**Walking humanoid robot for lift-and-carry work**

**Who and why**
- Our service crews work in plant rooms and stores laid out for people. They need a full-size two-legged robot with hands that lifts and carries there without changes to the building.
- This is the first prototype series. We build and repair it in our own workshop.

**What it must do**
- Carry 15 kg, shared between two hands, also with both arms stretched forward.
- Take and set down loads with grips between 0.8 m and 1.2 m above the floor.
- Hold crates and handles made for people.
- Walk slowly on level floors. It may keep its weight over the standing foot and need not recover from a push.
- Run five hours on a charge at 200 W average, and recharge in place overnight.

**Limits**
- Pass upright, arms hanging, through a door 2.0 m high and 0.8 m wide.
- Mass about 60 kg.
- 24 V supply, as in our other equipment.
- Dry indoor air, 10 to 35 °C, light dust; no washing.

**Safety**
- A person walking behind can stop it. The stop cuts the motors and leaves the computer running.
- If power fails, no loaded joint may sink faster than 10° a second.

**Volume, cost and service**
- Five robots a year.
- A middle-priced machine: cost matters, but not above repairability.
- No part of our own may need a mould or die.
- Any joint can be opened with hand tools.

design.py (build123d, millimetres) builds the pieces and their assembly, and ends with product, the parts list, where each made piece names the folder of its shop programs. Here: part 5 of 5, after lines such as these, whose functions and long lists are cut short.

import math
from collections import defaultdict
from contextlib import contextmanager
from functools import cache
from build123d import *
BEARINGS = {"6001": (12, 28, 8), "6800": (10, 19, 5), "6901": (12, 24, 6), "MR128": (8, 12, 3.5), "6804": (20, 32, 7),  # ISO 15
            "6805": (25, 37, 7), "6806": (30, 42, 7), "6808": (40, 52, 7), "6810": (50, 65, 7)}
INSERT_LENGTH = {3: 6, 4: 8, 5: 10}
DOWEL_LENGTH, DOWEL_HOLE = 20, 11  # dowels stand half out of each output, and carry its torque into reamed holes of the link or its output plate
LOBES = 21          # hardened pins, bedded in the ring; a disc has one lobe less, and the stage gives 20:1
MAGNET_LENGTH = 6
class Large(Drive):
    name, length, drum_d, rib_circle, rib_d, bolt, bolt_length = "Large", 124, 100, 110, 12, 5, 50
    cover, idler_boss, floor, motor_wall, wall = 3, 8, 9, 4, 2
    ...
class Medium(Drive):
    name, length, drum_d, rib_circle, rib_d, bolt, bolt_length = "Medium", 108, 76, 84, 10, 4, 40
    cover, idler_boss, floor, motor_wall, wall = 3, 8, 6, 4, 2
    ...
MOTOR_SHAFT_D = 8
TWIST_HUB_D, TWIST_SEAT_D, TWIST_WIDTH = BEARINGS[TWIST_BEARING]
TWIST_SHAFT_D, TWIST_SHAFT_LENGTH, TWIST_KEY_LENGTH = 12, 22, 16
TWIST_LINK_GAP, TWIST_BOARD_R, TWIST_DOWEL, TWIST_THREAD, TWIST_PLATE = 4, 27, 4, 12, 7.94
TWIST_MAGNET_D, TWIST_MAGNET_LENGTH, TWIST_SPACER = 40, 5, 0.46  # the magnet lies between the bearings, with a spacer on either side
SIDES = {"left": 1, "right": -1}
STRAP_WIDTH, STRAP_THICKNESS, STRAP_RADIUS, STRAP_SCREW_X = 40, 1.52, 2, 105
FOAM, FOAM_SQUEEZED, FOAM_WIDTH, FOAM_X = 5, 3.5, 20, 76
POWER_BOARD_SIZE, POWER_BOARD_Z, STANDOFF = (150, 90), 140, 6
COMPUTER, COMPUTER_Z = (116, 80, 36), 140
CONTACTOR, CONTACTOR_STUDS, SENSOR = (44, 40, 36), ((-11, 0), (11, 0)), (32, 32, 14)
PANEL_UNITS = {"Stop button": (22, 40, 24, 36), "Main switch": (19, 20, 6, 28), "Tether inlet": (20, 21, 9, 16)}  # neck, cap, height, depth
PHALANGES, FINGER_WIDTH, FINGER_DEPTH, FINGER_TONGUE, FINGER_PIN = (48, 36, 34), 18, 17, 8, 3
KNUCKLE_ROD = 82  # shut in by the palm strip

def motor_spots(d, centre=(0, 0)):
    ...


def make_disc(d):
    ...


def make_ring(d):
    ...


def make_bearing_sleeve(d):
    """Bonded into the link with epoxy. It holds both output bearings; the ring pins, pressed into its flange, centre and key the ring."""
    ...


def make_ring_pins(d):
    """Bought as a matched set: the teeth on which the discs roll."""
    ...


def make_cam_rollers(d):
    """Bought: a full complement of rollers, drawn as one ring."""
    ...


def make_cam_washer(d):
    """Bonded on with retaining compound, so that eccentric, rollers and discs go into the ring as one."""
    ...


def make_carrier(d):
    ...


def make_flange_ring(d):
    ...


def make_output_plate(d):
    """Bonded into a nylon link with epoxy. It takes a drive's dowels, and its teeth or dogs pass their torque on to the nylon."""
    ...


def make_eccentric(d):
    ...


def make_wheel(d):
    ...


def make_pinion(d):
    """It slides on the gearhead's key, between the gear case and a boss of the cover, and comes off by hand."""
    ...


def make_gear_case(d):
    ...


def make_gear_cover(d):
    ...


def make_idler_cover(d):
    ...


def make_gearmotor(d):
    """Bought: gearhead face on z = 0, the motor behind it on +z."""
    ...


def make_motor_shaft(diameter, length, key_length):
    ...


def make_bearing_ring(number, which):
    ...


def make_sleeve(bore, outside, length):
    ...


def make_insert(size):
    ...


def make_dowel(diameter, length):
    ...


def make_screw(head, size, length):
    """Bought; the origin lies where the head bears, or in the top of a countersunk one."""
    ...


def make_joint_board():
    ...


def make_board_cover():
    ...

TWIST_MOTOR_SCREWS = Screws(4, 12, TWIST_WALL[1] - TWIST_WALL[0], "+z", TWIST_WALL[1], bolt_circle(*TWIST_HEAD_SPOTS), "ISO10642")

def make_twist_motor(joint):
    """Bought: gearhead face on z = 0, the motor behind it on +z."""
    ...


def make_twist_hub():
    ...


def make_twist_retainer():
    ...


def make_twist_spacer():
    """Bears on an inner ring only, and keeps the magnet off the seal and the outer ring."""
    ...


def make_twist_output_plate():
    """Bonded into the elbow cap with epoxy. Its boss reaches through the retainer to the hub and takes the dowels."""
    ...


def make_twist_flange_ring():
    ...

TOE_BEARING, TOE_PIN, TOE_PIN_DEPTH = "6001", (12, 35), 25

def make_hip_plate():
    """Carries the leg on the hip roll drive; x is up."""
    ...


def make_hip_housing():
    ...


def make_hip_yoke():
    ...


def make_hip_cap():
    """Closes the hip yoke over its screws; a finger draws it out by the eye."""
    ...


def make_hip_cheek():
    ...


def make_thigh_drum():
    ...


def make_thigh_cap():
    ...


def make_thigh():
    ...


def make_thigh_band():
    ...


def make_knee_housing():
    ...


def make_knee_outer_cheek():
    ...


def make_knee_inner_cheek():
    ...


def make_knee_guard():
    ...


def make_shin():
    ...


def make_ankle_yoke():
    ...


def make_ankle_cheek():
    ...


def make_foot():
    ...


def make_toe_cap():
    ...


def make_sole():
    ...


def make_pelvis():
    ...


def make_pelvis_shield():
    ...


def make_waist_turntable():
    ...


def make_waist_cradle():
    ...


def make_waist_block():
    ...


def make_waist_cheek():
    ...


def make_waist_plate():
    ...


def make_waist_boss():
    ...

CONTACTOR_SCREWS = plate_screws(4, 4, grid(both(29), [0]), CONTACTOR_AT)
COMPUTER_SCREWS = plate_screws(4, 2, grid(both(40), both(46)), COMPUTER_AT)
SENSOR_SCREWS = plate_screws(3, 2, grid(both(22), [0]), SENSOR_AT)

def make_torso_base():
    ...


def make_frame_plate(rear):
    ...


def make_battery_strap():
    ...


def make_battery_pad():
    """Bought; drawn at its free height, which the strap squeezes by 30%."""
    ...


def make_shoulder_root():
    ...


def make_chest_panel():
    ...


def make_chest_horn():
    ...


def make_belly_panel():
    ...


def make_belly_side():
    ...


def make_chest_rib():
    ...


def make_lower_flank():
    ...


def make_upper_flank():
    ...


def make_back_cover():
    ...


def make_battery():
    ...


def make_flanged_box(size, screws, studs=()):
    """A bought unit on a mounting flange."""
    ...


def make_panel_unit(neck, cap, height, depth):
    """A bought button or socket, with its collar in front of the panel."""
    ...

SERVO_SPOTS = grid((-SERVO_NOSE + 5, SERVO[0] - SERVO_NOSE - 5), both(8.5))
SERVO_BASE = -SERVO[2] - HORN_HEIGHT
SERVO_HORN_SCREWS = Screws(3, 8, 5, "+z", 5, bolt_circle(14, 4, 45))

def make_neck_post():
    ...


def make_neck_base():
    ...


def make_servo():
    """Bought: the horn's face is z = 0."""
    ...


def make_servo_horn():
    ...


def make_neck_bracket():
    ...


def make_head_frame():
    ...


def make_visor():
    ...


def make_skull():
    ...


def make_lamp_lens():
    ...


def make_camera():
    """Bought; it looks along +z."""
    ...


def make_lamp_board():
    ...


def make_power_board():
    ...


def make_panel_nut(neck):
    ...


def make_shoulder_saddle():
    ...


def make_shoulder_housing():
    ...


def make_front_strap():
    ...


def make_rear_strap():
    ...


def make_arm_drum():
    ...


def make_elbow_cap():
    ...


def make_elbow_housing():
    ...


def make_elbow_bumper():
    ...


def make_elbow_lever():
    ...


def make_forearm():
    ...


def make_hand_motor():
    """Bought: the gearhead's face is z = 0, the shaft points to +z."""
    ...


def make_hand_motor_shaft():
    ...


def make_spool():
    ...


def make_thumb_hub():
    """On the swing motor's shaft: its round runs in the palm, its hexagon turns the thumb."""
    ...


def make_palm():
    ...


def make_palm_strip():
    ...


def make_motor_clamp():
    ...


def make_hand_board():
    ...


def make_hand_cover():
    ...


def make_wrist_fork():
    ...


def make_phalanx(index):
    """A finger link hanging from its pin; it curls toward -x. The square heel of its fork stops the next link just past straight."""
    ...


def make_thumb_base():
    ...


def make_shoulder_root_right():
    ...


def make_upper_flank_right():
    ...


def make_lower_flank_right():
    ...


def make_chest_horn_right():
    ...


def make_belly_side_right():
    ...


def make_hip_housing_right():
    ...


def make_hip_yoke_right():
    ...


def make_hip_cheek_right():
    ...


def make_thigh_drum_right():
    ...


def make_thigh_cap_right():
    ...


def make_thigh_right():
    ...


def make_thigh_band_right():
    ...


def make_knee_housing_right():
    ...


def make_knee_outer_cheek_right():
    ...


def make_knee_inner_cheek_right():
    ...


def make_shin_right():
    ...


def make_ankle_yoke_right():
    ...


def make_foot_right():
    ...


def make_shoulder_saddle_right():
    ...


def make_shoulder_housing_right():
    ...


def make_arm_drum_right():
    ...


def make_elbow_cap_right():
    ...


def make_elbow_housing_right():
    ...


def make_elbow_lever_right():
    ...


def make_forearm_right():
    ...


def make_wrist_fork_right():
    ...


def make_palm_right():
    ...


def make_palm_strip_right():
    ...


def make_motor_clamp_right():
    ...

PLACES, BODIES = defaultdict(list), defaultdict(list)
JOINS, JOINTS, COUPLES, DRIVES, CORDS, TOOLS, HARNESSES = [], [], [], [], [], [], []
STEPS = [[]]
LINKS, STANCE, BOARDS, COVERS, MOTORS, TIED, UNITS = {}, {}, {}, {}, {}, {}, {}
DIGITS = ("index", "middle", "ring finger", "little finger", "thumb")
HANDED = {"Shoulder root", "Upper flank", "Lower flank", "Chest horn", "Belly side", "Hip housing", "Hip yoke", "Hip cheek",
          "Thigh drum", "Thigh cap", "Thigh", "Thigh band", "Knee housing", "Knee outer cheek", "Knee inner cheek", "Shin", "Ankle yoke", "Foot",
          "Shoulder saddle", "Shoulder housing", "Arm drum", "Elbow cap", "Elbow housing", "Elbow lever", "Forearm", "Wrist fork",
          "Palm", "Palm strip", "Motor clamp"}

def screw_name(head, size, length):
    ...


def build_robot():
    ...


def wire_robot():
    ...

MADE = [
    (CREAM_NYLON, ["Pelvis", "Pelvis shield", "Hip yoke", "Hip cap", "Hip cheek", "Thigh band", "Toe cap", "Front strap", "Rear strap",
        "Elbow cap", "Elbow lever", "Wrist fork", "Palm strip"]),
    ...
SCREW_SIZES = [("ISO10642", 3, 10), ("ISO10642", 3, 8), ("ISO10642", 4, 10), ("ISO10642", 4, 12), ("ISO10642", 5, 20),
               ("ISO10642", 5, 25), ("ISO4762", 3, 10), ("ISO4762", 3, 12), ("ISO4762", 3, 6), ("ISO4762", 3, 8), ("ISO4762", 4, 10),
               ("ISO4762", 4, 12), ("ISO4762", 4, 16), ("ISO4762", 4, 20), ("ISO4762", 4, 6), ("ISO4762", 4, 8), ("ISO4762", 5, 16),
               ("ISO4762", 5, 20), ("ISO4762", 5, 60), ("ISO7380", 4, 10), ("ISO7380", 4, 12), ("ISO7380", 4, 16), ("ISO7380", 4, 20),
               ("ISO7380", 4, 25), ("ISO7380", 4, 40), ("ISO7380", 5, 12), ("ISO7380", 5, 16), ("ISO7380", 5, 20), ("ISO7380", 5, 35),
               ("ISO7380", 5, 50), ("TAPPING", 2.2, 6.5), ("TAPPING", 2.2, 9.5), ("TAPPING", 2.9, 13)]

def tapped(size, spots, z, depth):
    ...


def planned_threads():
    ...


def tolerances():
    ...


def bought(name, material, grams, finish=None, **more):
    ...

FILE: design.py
def bought_pieces():
    pieces = {}
    for piece, name, grams, d in (("Large motor", "brushed DC gear motor RS-775, 24 V 200 W 11500 rpm, 42 mm planetary head 26.9:1", 560, Large),
                                  ("Medium motor", "brushed DC gear motor RS-555, 24 V 100 W 10500 rpm, 36 mm planetary head 26.9:1", 340, Medium),
                                  ("Hip roll motor", "brushed DC gear motor RS-775, 24 V 200 W 11500 rpm, 42 mm planetary head 32:1", 560, Large),
                                  ("Shoulder pitch motor", "brushed DC gear motor RS-555, 24 V 100 W 10500 rpm, 36 mm planetary head 32:1", 340, Medium)):
        pieces[piece] = bought(name, "steel", grams, "zinc steel" if d is Large else "blackened steel", threads=tapped(d.motor_screw, motor_spots(d), 0, 8))
        pieces[f"{piece} shaft"] = bought(name, "steel", 10)
    for piece, motor, ratio, grams in (("Arm yaw motor", "RS-545, 24 V 72 W", 720, 450), ("Wrist motor", "RS-385, 24 V 45 W", 308, 350)):
        name = f"brushed DC gear motor {motor}, 42 mm steel planetary head {ratio}:1 for 30 N m peak, 12 mm shaft"
        pieces[piece] = bought(name, "steel", grams, "blackened steel", threads=tapped(TWIST_MOTOR_SCREWS.size, TWIST_MOTOR_SCREWS.spots, 0, 10))
        pieces[f"{piece} shaft"] = bought(name, "steel", 30)
    name = "brushed DC gear motor 16 mm with encoder, 24 V 4 W, 300:1"
    pieces["Hand motor"], pieces["Hand motor shaft"] = bought(name, "steel", 32), bought(name, "steel", 1.5)
    name = "serial bus servo 12 V 3 N m, metal gears 345:1, 45 x 25 x 35"
    pieces["Neck servo"] = bought(name, "plastic", 55, "black plastic", threads=tapped(3, SERVO_SPOTS, SERVO_BASE, 7))
    pieces["Neck servo horn"] = bought(name, "aluminium", 3, threads=tapped(3, SERVO_HORN_SCREWS.spots, 0, -3.5))
    for diameter in (Large.dowel, Medium.dowel, TWIST_DOWEL):
        pieces[f"Dowel {diameter}"] = {"bought": f"ISO2338 {diameter}x{DOWEL_LENGTH}"}
    for d, pin_grams, lobe_grams, roller_grams, grams in ((Large, 10, 92, 11, 30), (Medium, 4.8, 33, 5, 18)):
        pieces[f"{d.name} drive pin"] = bought(f"hardened and ground pin {d.pin_d} m6 x {d.pin_length}, ISO 8734 A", "steel", pin_grams)
        pieces[f"{d.name} ring pins"] = bought(f"set of {LOBES} hardened and ground pins {d.lobe_d} h6 x {d.lobe_length}, 60 HRC", "steel", lobe_grams)
        pieces[f"{d.name} cam rollers"] = bought(f"roller bearing set of {d.rollers} hardened rollers DIN 5402-1, {d.roller_d} across and "
                                                 f"{d.roller_length} long", "steel", roller_grams)
        pieces[f"{d.name} ring magnet"] = bought(f"diametric ring magnet {d.hub_d} x {d.magnet_d} x {MAGNET_LENGTH}", "steel", grams)
    pieces["Twist ring magnet"] = bought(f"diametric ring magnet {TWIST_HUB_D} x {TWIST_MAGNET_D} x {TWIST_MAGNET_LENGTH}", "steel", 21)
    for number, sizes in BEARINGS.items():
        grams = {"MR128": 1.2, "6800": 5.5, "6901": 10, "6806": 24, "6808": 33, "6810": 51}.get(number)
        play = " C3" if number in (Large.shaft_bearing, Medium.shaft_bearing) else ""  # both rings of a nose bearing are pressed
        for which, share in (("inner", 1), ("outer", 2)):
            name = "ball bearing {}-2RS{}, {} x {} x {}".format(number, play, *sizes)
            pieces[f"Bearing {number} {which}"] = bought(name, "steel", round(grams * share / 3, 1)) if grams else {"bought": f"BEARING {number}"}
    for size, length in INSERT_LENGTH.items():
        pieces[f"Insert M{size}"] = {"bought": f"INSERT M{size}x{length}"}
    for head, size, length in SCREW_SIZES:
        pieces[screw_name(head, size, length)] = {"bought": f"{head} {'' if head == 'TAPPING' else 'M'}{size}x{length}", "finish": "zinc steel"}
    for piece, name, grams, finish in (("Stop button", "emergency stop button 22 mm, latching, normally closed, 24 V 3 A", 40, "red plastic"),
                                       ("Main switch", "latching push switch 19 mm, 24 V 10 A", 15, "steel"),
                                       ("Tether inlet", "panel socket GX20, 2 poles, 30 V 15 A", 15, "steel")):
        neck = PANEL_UNITS[piece][0]
        thread = {"d": neck, "pitch": 1, "from": [0, 0, 0]}
        pieces[piece] = bought(name, "plastic", grams, finish, threads=[{"male": True, "to": [0, 0, -12], **thread}])
        pieces[f"{piece} nut"] = bought(f"ring nut M{neck} x 1", "plastic", 1, "black plastic", threads=[{"male": False, "to": [0, 0, 4], **thread}])
    return pieces | {
        "Toe pin": {"bought": "ISO2338 {}x{}".format(*TOE_PIN)},
        "Finger pin": bought(f"steel hinge pin {FINGER_PIN} x {FINGER_WIDTH}, one end knurled to 3.3", "steel", 1),  # drawn plain
        "Battery pad": bought(f"self-adhesive EPDM foam pad {FOAM_WIDTH} x {STRAP_WIDTH} x {FOAM}", "foam", 0.5, "black rubber"),
        "Knuckle rod": bought(f"steel hinge pin {FINGER_PIN} x {KNUCKLE_ROD}, one end knurled to 3.3", "steel", 4.6),  # drawn plain
        "Board spacer": bought(f"nylon spacer 3.2 x 6 x {STANDOFF}", "plastic", 0.14, "white plastic"),
        "Battery": bought("lithium-ion battery pack 24 V 42 Ah with protection board, thermistor and 40 A fuse, and a charge port "
                          "with blocking diode and 15 A fuse", "plastic", 6000, "black plastic"),
        "Camera": bought("USB camera module, wide angle, 5 V 0.8 W", "plastic", 14, "black plastic"),
        "Contactor": bought("DC contactor 80 A, coil 24 V 2 W", "plastic", 130, "black plastic"),
        "Computer": bought("fanless computer 24 V 20 W with five CAN ports, serial port, USB, analogue inputs and radio", "aluminium", 420, "#1e1e20 anodised"),
        "Inertial sensor": bought("inertial sensor, serial, 5 V 0.3 W", "aluminium", 25)}


def all_pieces():
    pieces, threads = {}, planned_threads()
    for (material, finish), names in MADE:
        for piece in names:
            for name in [f"{piece} {hand}" for hand in SIDES] if piece in HANDED else [piece]:
                pieces[name] = {"folder": name.lower().replace(" ", "_"), "material": material, "finish": finish}
                pieces[name] |= {"threads": threads[name]} if name in threads else {}
    return pieces | bought_pieces()


def posture(**angles):
    move = {}
    for joint, angle in angles.items():
        joint = joint.replace("_", " ")
        names = [joint] if joint in STANCE else [f"{hand} {part}" for hand in SIDES for part in (DIGITS[:4] if joint == "finger" else [joint])]
        move |= {name: angle - STANCE[name] for name in names}
    return move


def show():
    moves = [(posture(hip_pitch=55, knee=80, ankle_pitch=25, hip_roll=6, ankle_roll=-6, thigh_yaw=8, shoulder_pitch=45, shoulder_roll=20,
                      arm_yaw=0, elbow=35, wrist=0, finger=2, thumb=-20, thumb_swing=35, neck_pitch=20), 1.8),
             (posture(shoulder_roll=6, arm_yaw=-12, finger=30, thumb=-28), 0.9),
             (posture(hip_pitch=4, knee=8, ankle_pitch=4, hip_roll=2, ankle_roll=-2, thigh_yaw=0, shoulder_pitch=20, elbow=85, neck_pitch=0), 1.6),
             (posture(waist_yaw=35, waist_roll=5, neck_yaw=30, shoulder_pitch=70, elbow=30, wrist=45), 1.3),
             (posture(finger=5, shoulder_roll=16), 0.8)]
    rest = {joint: 0 for move, _ in moves for joint in move}
    return [{"light": True, "seconds": 0.3}, *[{"move": move, "seconds": seconds} for move, seconds in [*moves, (rest, 1.7)]]]


def placed(name, shape):
    return [place * shape for place in PLACES[name]]


if __name__ == "__main__":
    build_robot()
    wire_robot()
    assembly = Compound(children=[
        *placed("Pelvis", make_pelvis()),  # Pelvis
        *placed("Pelvis shield", make_pelvis_shield()),  # Pelvis shield
        *placed("Waist turntable", make_waist_turntable()),  # Waist turntable
        *placed("Waist cradle", make_waist_cradle()),  # Waist cradle
        *placed("Waist block", make_waist_block()),  # Waist block
        *placed("Waist cheek", make_waist_cheek()),  # Waist cheek
        *placed("Waist plate", make_waist_plate()),  # Waist plate
        *placed("Waist boss", make_waist_boss()),  # Waist boss
        *placed("Torso base", make_torso_base()),  # Torso base
        *placed("Front frame plate", make_frame_plate(rear=False)),  # Front frame plate
        *placed("Rear frame plate", make_frame_plate(rear=True)),  # Rear frame plate
        *placed("Battery strap", make_battery_strap()),  # Battery strap
        *placed("Shoulder root left", make_shoulder_root()),  # Shoulder root left
        *placed("Shoulder root right", make_shoulder_root_right()),  # Shoulder root right
        *placed("Upper flank left", make_upper_flank()),  # Upper flank left
        *placed("Upper flank right", make_upper_flank_right()),  # Upper flank right
        *placed("Lower flank left", make_lower_flank()),  # Lower flank left
        *placed("Lower flank right", make_lower_flank_right()),  # Lower flank right
        *placed("Back cover", make_back_cover()),  # Back cover
        *placed("Chest rib", make_chest_rib()),  # Chest rib
        *placed("Chest panel", make_chest_panel()),  # Chest panel
        *placed("Chest horn left", make_chest_horn()),  # Chest horn left
        *placed("Chest horn right", make_chest_horn_right()),  # Chest horn right
        *placed("Belly panel", make_belly_panel()),  # Belly panel
        *placed("Belly side left", make_belly_side()),  # Belly side left
        *placed("Belly side right", make_belly_side_right()),  # Belly side right
        *placed("Neck post", make_neck_post()),  # Neck post
        *placed("Neck base", make_neck_base()),  # Neck base
        *placed("Neck bracket", make_neck_bracket()),  # Neck bracket
        *placed("Head frame", make_head_frame()),  # Head frame
        *placed("Visor", make_visor()),  # Visor
        *placed("Skull", make_skull()),  # Skull
        *placed("Lamp lens", make_lamp_lens()),  # Lamp lens
        *placed("Hip plate", make_hip_plate()),  # Hip plate
        *placed("Hip housing left", make_hip_housing()),  # Hip housing left
        *placed("Hip housing right", make_hip_housing_right()),  # Hip housing right
        *placed("Hip yoke left", make_hip_yoke()),  # Hip yoke left
        *placed("Hip yoke right", make_hip_yoke_right()),  # Hip yoke right
        *placed("Hip cap", make_hip_cap()),  # Hip cap
        *placed("Hip cheek left", make_hip_cheek()),  # Hip cheek left
        *placed("Hip cheek right", make_hip_cheek_right()),  # Hip cheek right
        *placed("Thigh drum left", make_thigh_drum()),  # Thigh drum left
        *placed("Thigh drum right", make_thigh_drum_right()),  # Thigh drum right
        *placed("Thigh cap left", make_thigh_cap()),  # Thigh cap left
        *placed("Thigh cap right", make_thigh_cap_right()),  # Thigh cap right
        *placed("Thigh left", make_thigh()),  # Thigh left
        *placed("Thigh right", make_thigh_right()),  # Thigh right
        *placed("Thigh band left", make_thigh_band()),  # Thigh band left
        *placed("Thigh band right", make_thigh_band_right()),  # Thigh band right
        *placed("Knee housing left", make_knee_housing()),  # Knee housing left
        *placed("Knee housing right", make_knee_housing_right()),  # Knee housing right
        *placed("Knee outer cheek left", make_knee_outer_cheek()),  # Knee outer cheek left
        *placed("Knee outer cheek right", make_knee_outer_cheek_right()),  # Knee outer cheek right
        *placed("Knee inner cheek left", make_knee_inner_cheek()),  # Knee inner cheek left
        *placed("Knee inner cheek right", make_knee_inner_cheek_right()),  # Knee inner cheek right
        *placed("Knee guard", make_knee_guard()),  # Knee guard
        *placed("Shin left", make_shin()),  # Shin left
        *placed("Shin right", make_shin_right()),  # Shin right
        *placed("Ankle yoke left", make_ankle_yoke()),  # Ankle yoke left
        *placed("Ankle yoke right", make_ankle_yoke_right()),  # Ankle yoke right
        *placed("Ankle cheek", make_ankle_cheek()),  # Ankle cheek
        *placed("Foot left", make_foot()),  # Foot left
        *placed("Foot right", make_foot_right()),  # Foot right
        *placed("Toe cap", make_toe_cap()),  # Toe cap
        *placed("Sole", make_sole()),  # Sole
        *placed("Shoulder saddle left", make_shoulder_saddle()),  # Shoulder saddle left
        *placed("Shoulder saddle right", make_shoulder_saddle_right()),  # Shoulder saddle right
        *placed("Shoulder housing left", make_shoulder_housing()),  # Shoulder housing left
        *placed("Shoulder housing right", make_shoulder_housing_right()),  # Shoulder housing right
        *placed("Front strap", make_front_strap()),  # Front strap
        *placed("Rear strap", make_rear_strap()),  # Rear strap
        *placed("Arm drum left", make_arm_drum()),  # Arm drum left
        *placed("Arm drum right", make_arm_drum_right()),  # Arm drum right
        *placed("Elbow cap left", make_elbow_cap()),  # Elbow cap left
        *placed("Elbow cap right", make_elbow_cap_right()),  # Elbow cap right
        *placed("Elbow housing left", make_elbow_housing()),  # Elbow housing left
        *placed("Elbow housing right", make_elbow_housing_right()),  # Elbow housing right
        *placed("Elbow bumper", make_elbow_bumper()),  # Elbow bumper
        *placed("Elbow lever left", make_elbow_lever()),  # Elbow lever left
        *placed("Elbow lever right", make_elbow_lever_right()),  # Elbow lever right
        *placed("Forearm left", make_forearm()),  # Forearm left
        *placed("Forearm right", make_forearm_right()),  # Forearm right
        *placed("Wrist fork left", make_wrist_fork()),  # Wrist fork left
        *placed("Wrist fork right", make_wrist_fork_right()),  # Wrist fork right
        *placed("Palm left", make_palm()),  # Palm left
        *placed("Palm right", make_palm_right()),  # Palm right
        *placed("Palm strip left", make_palm_strip()),  # Palm strip left
        *placed("Palm strip right", make_palm_strip_right()),  # Palm strip right
        *placed("Motor clamp left", make_motor_clamp()),  # Motor clamp left
        *placed("Motor clamp right", make_motor_clamp_right()),  # Motor clamp right
        *placed("Proximal phalanx", make_phalanx(0)),  # Proximal phalanx
        *placed("Middle phalanx", make_phalanx(1)),  # Middle phalanx
        *placed("Fingertip", make_phalanx(2)),  # Fingertip
        *placed("Thumb base", make_thumb_base()),  # Thumb base
        *placed("Spool", make_spool()),  # Spool
        *placed("Thumb hub", make_thumb_hub()),  # Thumb hub
        *placed("Large carrier", make_carrier(Large)),  # Large carrier
        *placed("Large flange ring", make_flange_ring(Large)),  # Large flange ring
        *placed("Output plate", make_output_plate(Large)),  # Output plate
        *placed("Large eccentric", make_eccentric(Large)),  # Large eccentric
        *placed("Large disc", make_disc(Large)),  # Large disc
        *placed("Large ring", make_ring(Large)),  # Large ring
        *placed("Large bearing sleeve", make_bearing_sleeve(Large)),  # Large bearing sleeve
        *placed("Large cam washer", make_cam_washer(Large)),  # Large cam washer
        *placed("Large wheel", make_wheel(Large)),  # Large wheel
        *placed("Large pinion", make_pinion(Large)),  # Large pinion
        *placed("Large gear case", make_gear_case(Large)),  # Large gear case
        *placed("Large gear cover", make_gear_cover(Large)),  # Large gear cover
        *placed("Large idler cover", make_idler_cover(Large)),  # Large idler cover
        *placed("Medium carrier", make_carrier(Medium)),  # Medium carrier
        *placed("Medium flange ring", make_flange_ring(Medium)),  # Medium flange ring
        *placed("Medium output plate", make_output_plate(Medium)),  # Medium output plate
        *placed("Medium eccentric", make_eccentric(Medium)),  # Medium eccentric
        *placed("Medium disc", make_disc(Medium)),  # Medium disc
        *placed("Medium ring", make_ring(Medium)),  # Medium ring
        *placed("Medium bearing sleeve", make_bearing_sleeve(Medium)),  # Medium bearing sleeve
        *placed("Medium cam washer", make_cam_washer(Medium)),  # Medium cam washer
        *placed("Medium wheel", make_wheel(Medium)),  # Medium wheel
        *placed("Medium pinion", make_pinion(Medium)),  # Medium pinion
        *placed("Medium gear case", make_gear_case(Medium)),  # Medium gear case
        *placed("Medium gear cover", make_gear_cover(Medium)),  # Medium gear cover
        *placed("Medium idler cover", make_idler_cover(Medium)),  # Medium idler cover
        *placed("Twist hub", make_twist_hub()),  # Twist hub
        *placed("Twist spacer", make_twist_spacer()),  # Twist spacer
        *placed("Twist retainer", make_twist_retainer()),  # Twist retainer
        *placed("Twist output plate", make_twist_output_plate()),  # Twist output plate
        *placed("Twist flange ring", make_twist_flange_ring()),  # Twist flange ring
        *placed("Joint board", make_joint_board()),  # Joint board
        *placed("Hand board", make_hand_board()),  # Hand board
        *placed("Board cover", make_board_cover()),  # Board cover
        *placed("Hand cover", make_hand_cover()),  # Hand cover
        *placed("Power board", make_power_board()),  # Power board
        *placed("Lamp board", make_lamp_board()),  # Lamp board
        *placed("Arm yaw motor", make_twist_motor("arm yaw")),  # Arm yaw motor
        *placed("Arm yaw motor shaft", make_motor_shaft(TWIST_SHAFT_D, TWIST_SHAFT_LENGTH, TWIST_KEY_LENGTH)),  # Arm yaw motor shaft
        *placed("Battery", make_battery()),  # Battery
        *placed("Battery pad", make_battery_pad()),  # Battery pad
        *placed("Bearing 6001 inner", make_bearing_ring("6001", "inner")),  # Bearing 6001 inner
        *placed("Bearing 6001 outer", make_bearing_ring("6001", "outer")),  # Bearing 6001 outer
        *placed("Bearing 6800 inner", make_bearing_ring("6800", "inner")),  # Bearing 6800 inner
        *placed("Bearing 6800 outer", make_bearing_ring("6800", "outer")),  # Bearing 6800 outer
        *placed("Bearing 6901 inner", make_bearing_ring("6901", "inner")),  # Bearing 6901 inner
        *placed("Bearing 6901 outer", make_bearing_ring("6901", "outer")),  # Bearing 6901 outer
        *placed("Bearing MR128 inner", make_bearing_ring("MR128", "inner")),  # Bearing MR128 inner
        *placed("Bearing MR128 outer", make_bearing_ring("MR128", "outer")),  # Bearing MR128 outer
        *placed("Bearing 6804 inner", make_bearing_ring("6804", "inner")),  # Bearing 6804 inner
        *placed("Bearing 6804 outer", make_bearing_ring("6804", "outer")),  # Bearing 6804 outer
        *placed("Bearing 6805 inner", make_bearing_ring("6805", "inner")),  # Bearing 6805 inner
        *placed("Bearing 6805 outer", make_bearing_ring("6805", "outer")),  # Bearing 6805 outer
        *placed("Bearing 6806 inner", make_bearing_ring("6806", "inner")),  # Bearing 6806 inner
        *placed("Bearing 6806 outer", make_bearing_ring("6806", "outer")),  # Bearing 6806 outer
        *placed("Bearing 6808 inner", make_bearing_ring("6808", "inner")),  # Bearing 6808 inner
        *placed("Bearing 6808 outer", make_bearing_ring("6808", "outer")),  # Bearing 6808 outer
        *placed("Bearing 6810 inner", make_bearing_ring("6810", "inner")),  # Bearing 6810 inner
        *placed("Bearing 6810 outer", make_bearing_ring("6810", "outer")),  # Bearing 6810 outer
        *placed("Board spacer", make_sleeve(3.2, 6, STANDOFF)),  # Board spacer
        *placed("Button screw M4x10", make_screw("ISO7380", 4, 10)),  # Button screw M4x10
        *placed("Button screw M4x12", make_screw("ISO7380", 4, 12)),  # Button screw M4x12
        *placed("Button screw M4x16", make_screw("ISO7380", 4, 16)),  # Button screw M4x16
        *placed("Button screw M4x20", make_screw("ISO7380", 4, 20)),  # Button screw M4x20
        *placed("Button screw M4x25", make_screw("ISO7380", 4, 25)),  # Button screw M4x25
        *placed("Button screw M4x40", make_screw("ISO7380", 4, 40)),  # Button screw M4x40
        *placed("Button screw M5x12", make_screw("ISO7380", 5, 12)),  # Button screw M5x12
        *placed("Button screw M5x16", make_screw("ISO7380", 5, 16)),  # Button screw M5x16
        *placed("Button screw M5x20", make_screw("ISO7380", 5, 20)),  # Button screw M5x20
        *placed("Button screw M5x35", make_screw("ISO7380", 5, 35)),  # Button screw M5x35
        *placed("Button screw M5x50", make_screw("ISO7380", 5, 50)),  # Button screw M5x50
        *placed("Camera", make_camera()),  # Camera
        *placed("Cap screw M3x10", make_screw("ISO4762", 3, 10)),  # Cap screw M3x10
        *placed("Cap screw M3x12", make_screw("ISO4762", 3, 12)),  # Cap screw M3x12
        *placed("Cap screw M3x6", make_screw("ISO4762", 3, 6)),  # Cap screw M3x6
        *placed("Cap screw M3x8", make_screw("ISO4762", 3, 8)),  # Cap screw M3x8
        *placed("Cap screw M4x10", make_screw("ISO4762", 4, 10)),  # Cap screw M4x10
        *placed("Cap screw M4x12", make_screw("ISO4762", 4, 12)),  # Cap screw M4x12
        *placed("Cap screw M4x16", make_screw("ISO4762", 4, 16)),  # Cap screw M4x16
        *placed("Cap screw M4x20", make_screw("ISO4762", 4, 20)),  # Cap screw M4x20
        *placed("Cap screw M4x6", make_screw("ISO4762", 4, 6)),  # Cap screw M4x6
        *placed("Cap screw M4x8", make_screw("ISO4762", 4, 8)),  # Cap screw M4x8
        *placed("Cap screw M5x16", make_screw("ISO4762", 5, 16)),  # Cap screw M5x16
        *placed("Cap screw M5x20", make_screw("ISO4762", 5, 20)),  # Cap screw M5x20
        *placed("Cap screw M5x60", make_screw("ISO4762", 5, 60)),  # Cap screw M5x60
        *placed("Computer", make_flanged_box(COMPUTER, COMPUTER_SCREWS)),  # Computer
        *placed("Contactor", make_flanged_box(CONTACTOR, CONTACTOR_SCREWS, CONTACTOR_STUDS)),  # Contactor
        *placed("Countersunk screw M3x10", make_screw("ISO10642", 3, 10)),  # Countersunk screw M3x10
        *placed("Countersunk screw M3x8", make_screw("ISO10642", 3, 8)),  # Countersunk screw M3x8
        *placed("Countersunk screw M4x10", make_screw("ISO10642", 4, 10)),  # Countersunk screw M4x10
        *placed("Countersunk screw M4x12", make_screw("ISO10642", 4, 12)),  # Countersunk screw M4x12
        *placed("Countersunk screw M5x20", make_screw("ISO10642", 5, 20)),  # Countersunk screw M5x20
        *placed("Countersunk screw M5x25", make_screw("ISO10642", 5, 25)),  # Countersunk screw M5x25
        *placed("Dowel 4", make_dowel(TWIST_DOWEL, DOWEL_LENGTH)),  # Dowel 4
        *placed("Dowel 5", make_dowel(Medium.dowel, DOWEL_LENGTH)),  # Dowel 5
        *placed("Dowel 6", make_dowel(Large.dowel, DOWEL_LENGTH)),  # Dowel 6
        *placed("Finger pin", make_dowel(FINGER_PIN, FINGER_WIDTH)),  # Finger pin
        *placed("Hand motor", make_hand_motor()),  # Hand motor
        *placed("Hand motor shaft", make_hand_motor_shaft()),  # Hand motor shaft
        *placed("Inertial sensor", make_flanged_box(SENSOR, SENSOR_SCREWS)),  # Inertial sensor
        *placed("Insert M3", make_insert(3)),  # Insert M3
        *placed("Insert M4", make_insert(4)),  # Insert M4
        *placed("Insert M5", make_insert(5)),  # Insert M5
        *placed("Knuckle rod", make_dowel(FINGER_PIN, KNUCKLE_ROD)),  # Knuckle rod
        *placed("Large cam rollers", make_cam_rollers(Large)),  # Large cam rollers
        *placed("Large ring pins", make_ring_pins(Large)),  # Large ring pins
        *placed("Large drive pin", make_dowel(Large.pin_d, Large.pin_length)),  # Large drive pin
        *placed("Large motor", make_gearmotor(Large)),  # Large motor
        *placed("Large motor shaft", make_motor_shaft(MOTOR_SHAFT_D, Large.motor_z - Large.gear_z, Large.gear_width)),  # Large motor shaft
        *placed("Hip roll motor", make_gearmotor(Large)),  # Hip roll motor
        *placed("Hip roll motor shaft", make_motor_shaft(MOTOR_SHAFT_D, Large.motor_z - Large.gear_z, Large.gear_width)),  # Hip roll motor shaft
        *placed("Large ring magnet", make_sleeve(Large.hub_d + 0.1, Large.magnet_d, MAGNET_LENGTH)),  # Large ring magnet
        *placed("Main switch", make_panel_unit(*PANEL_UNITS["Main switch"])),  # Main switch
        *placed("Main switch nut", make_panel_nut(PANEL_UNITS["Main switch"][0])),  # Main switch nut
        *placed("Medium cam rollers", make_cam_rollers(Medium)),  # Medium cam rollers
        *placed("Medium ring pins", make_ring_pins(Medium)),  # Medium ring pins
        *placed("Medium drive pin", make_dowel(Medium.pin_d, Medium.pin_length)),  # Medium drive pin
        *placed("Medium motor", make_gearmotor(Medium)),  # Medium motor
        *placed("Medium motor shaft", make_motor_shaft(MOTOR_SHAFT_D, Medium.motor_z - Medium.gear_z, Medium.gear_width)),  # Medium motor shaft
        *placed("Shoulder pitch motor", make_gearmotor(Medium)),  # Shoulder pitch motor
        *placed("Shoulder pitch motor shaft", make_motor_shaft(MOTOR_SHAFT_D, Medium.motor_z - Medium.gear_z, Medium.gear_width)),  # Shoulder pitch motor shaft
        *placed("Medium ring magnet", make_sleeve(Medium.hub_d + 0.1, Medium.magnet_d, MAGNET_LENGTH)),  # Medium ring magnet
        *placed("Neck servo", make_servo()),  # Neck servo
        *placed("Neck servo horn", make_servo_horn()),  # Neck servo horn
        *placed("Stop button", make_panel_unit(*PANEL_UNITS["Stop button"])),  # Stop button
        *placed("Stop button nut", make_panel_nut(PANEL_UNITS["Stop button"][0])),  # Stop button nut
        *placed("Tapping screw 2.2x6.5", make_screw("TAPPING", 2.2, 6.5)),  # Tapping screw 2.2x6.5
        *placed("Tapping screw 2.2x9.5", make_screw("TAPPING", 2.2, 9.5)),  # Tapping screw 2.2x9.5
        *placed("Tapping screw 2.9x13", make_screw("TAPPING", 2.9, 13)),  # Tapping screw 2.9x13
        *placed("Tether inlet", make_panel_unit(*PANEL_UNITS["Tether inlet"])),  # Tether inlet
        *placed("Tether inlet nut", make_panel_nut(PANEL_UNITS["Tether inlet"][0])),  # Tether inlet nut
        *placed("Toe pin", make_dowel(*TOE_PIN)),  # Toe pin
        *placed("Twist ring magnet", make_sleeve(TWIST_HUB_D + 0.1, TWIST_MAGNET_D, TWIST_MAGNET_LENGTH)),  # Twist ring magnet
        *placed("Wrist motor", make_twist_motor("wrist")),  # Wrist motor
        *placed("Wrist motor shaft", make_motor_shaft(TWIST_SHAFT_D, TWIST_SHAFT_LENGTH, TWIST_KEY_LENGTH)),  # Wrist motor shaft
    ])

    product = {
        "name": "Vanar Generation 1 humanoid",
        "yearly": 5,
        "pieces": all_pieces(),
        "bodies": BODIES,
        "joins": JOINS,
        "tolerances": tolerances(),
        "joints": JOINTS,
        "couples": COUPLES,
        "drives": DRIVES,
        "tools": TOOLS,
        "balances": True,  # it walks slowly, with its weight over the standing foot
        # Battery, 24 V, 40 A fuse: to the power board. The tether inlet, 29.4 V 10 A, feeds the pack's charge port, whose blocking diode
        #   and 15 A fuse leave the inlet's pins dead.
        # VM, 24 V, fused at 20 A a leg and 10 A an arm or the waist: through the contactor to every bridge (DRV8245, which chops at 12.7 A or its joint's lower limit;
        #   DRV8870, 0.33 A a digit). A bridge draws from the bus what its motor's power takes: 8 A for a large drive at rated torque
        #   and speed, 1 A to hold that torque. Rising from a squat with the payload takes 12 A a leg. Suppressor diodes clamp VM.
        # VLOGIC, 24 V, 3 A fuse: through the main switch to the computer and, by a 0.5 A fuse a limb, to each board's 3.3 V converter.
        # Stop: VLOGIC passes the stop button to the contactor's coil and the precharge resistor, so that the button cuts VM and leaves the
        #   logic on. The computer reads button, pack and VM, and closes the coil's return only after a reset, with VM precharged.
        # +12V, 3 A, from VM by the power board's converter: neck servos and lamp. +5V, 0.3 A, from the computer: inertial sensor and camera.
        # Each limb's bus (VM, GND, VLOGIC, a twisted CAN pair with 120 ohm at both ends) goes from board to board. A joint board carries its
        # joint's angle sensor and feeds its motor from J3; the hand board feeds six motors and reads their encoders.
        # There are no holding brakes. Whenever VM fails or its bridge sleeps, a joint board shorts its motor through two transistors:
        # the robot stays upright on both feet, and a joint at its rated load sinks by less than 5 degrees a second.
        # A hand board does the same with each of its six motors; how fast a loaded finger then opens is to be tested.
        "harnesses": HARNESSES,
        "cables": CORDS,
        "order": STEPS[0],
        "show": show(),
        "spec": {"size": [None, None, 1753], "grams": 60000, "volts": 24, "watts": 200, "run_hours": 5},
    }
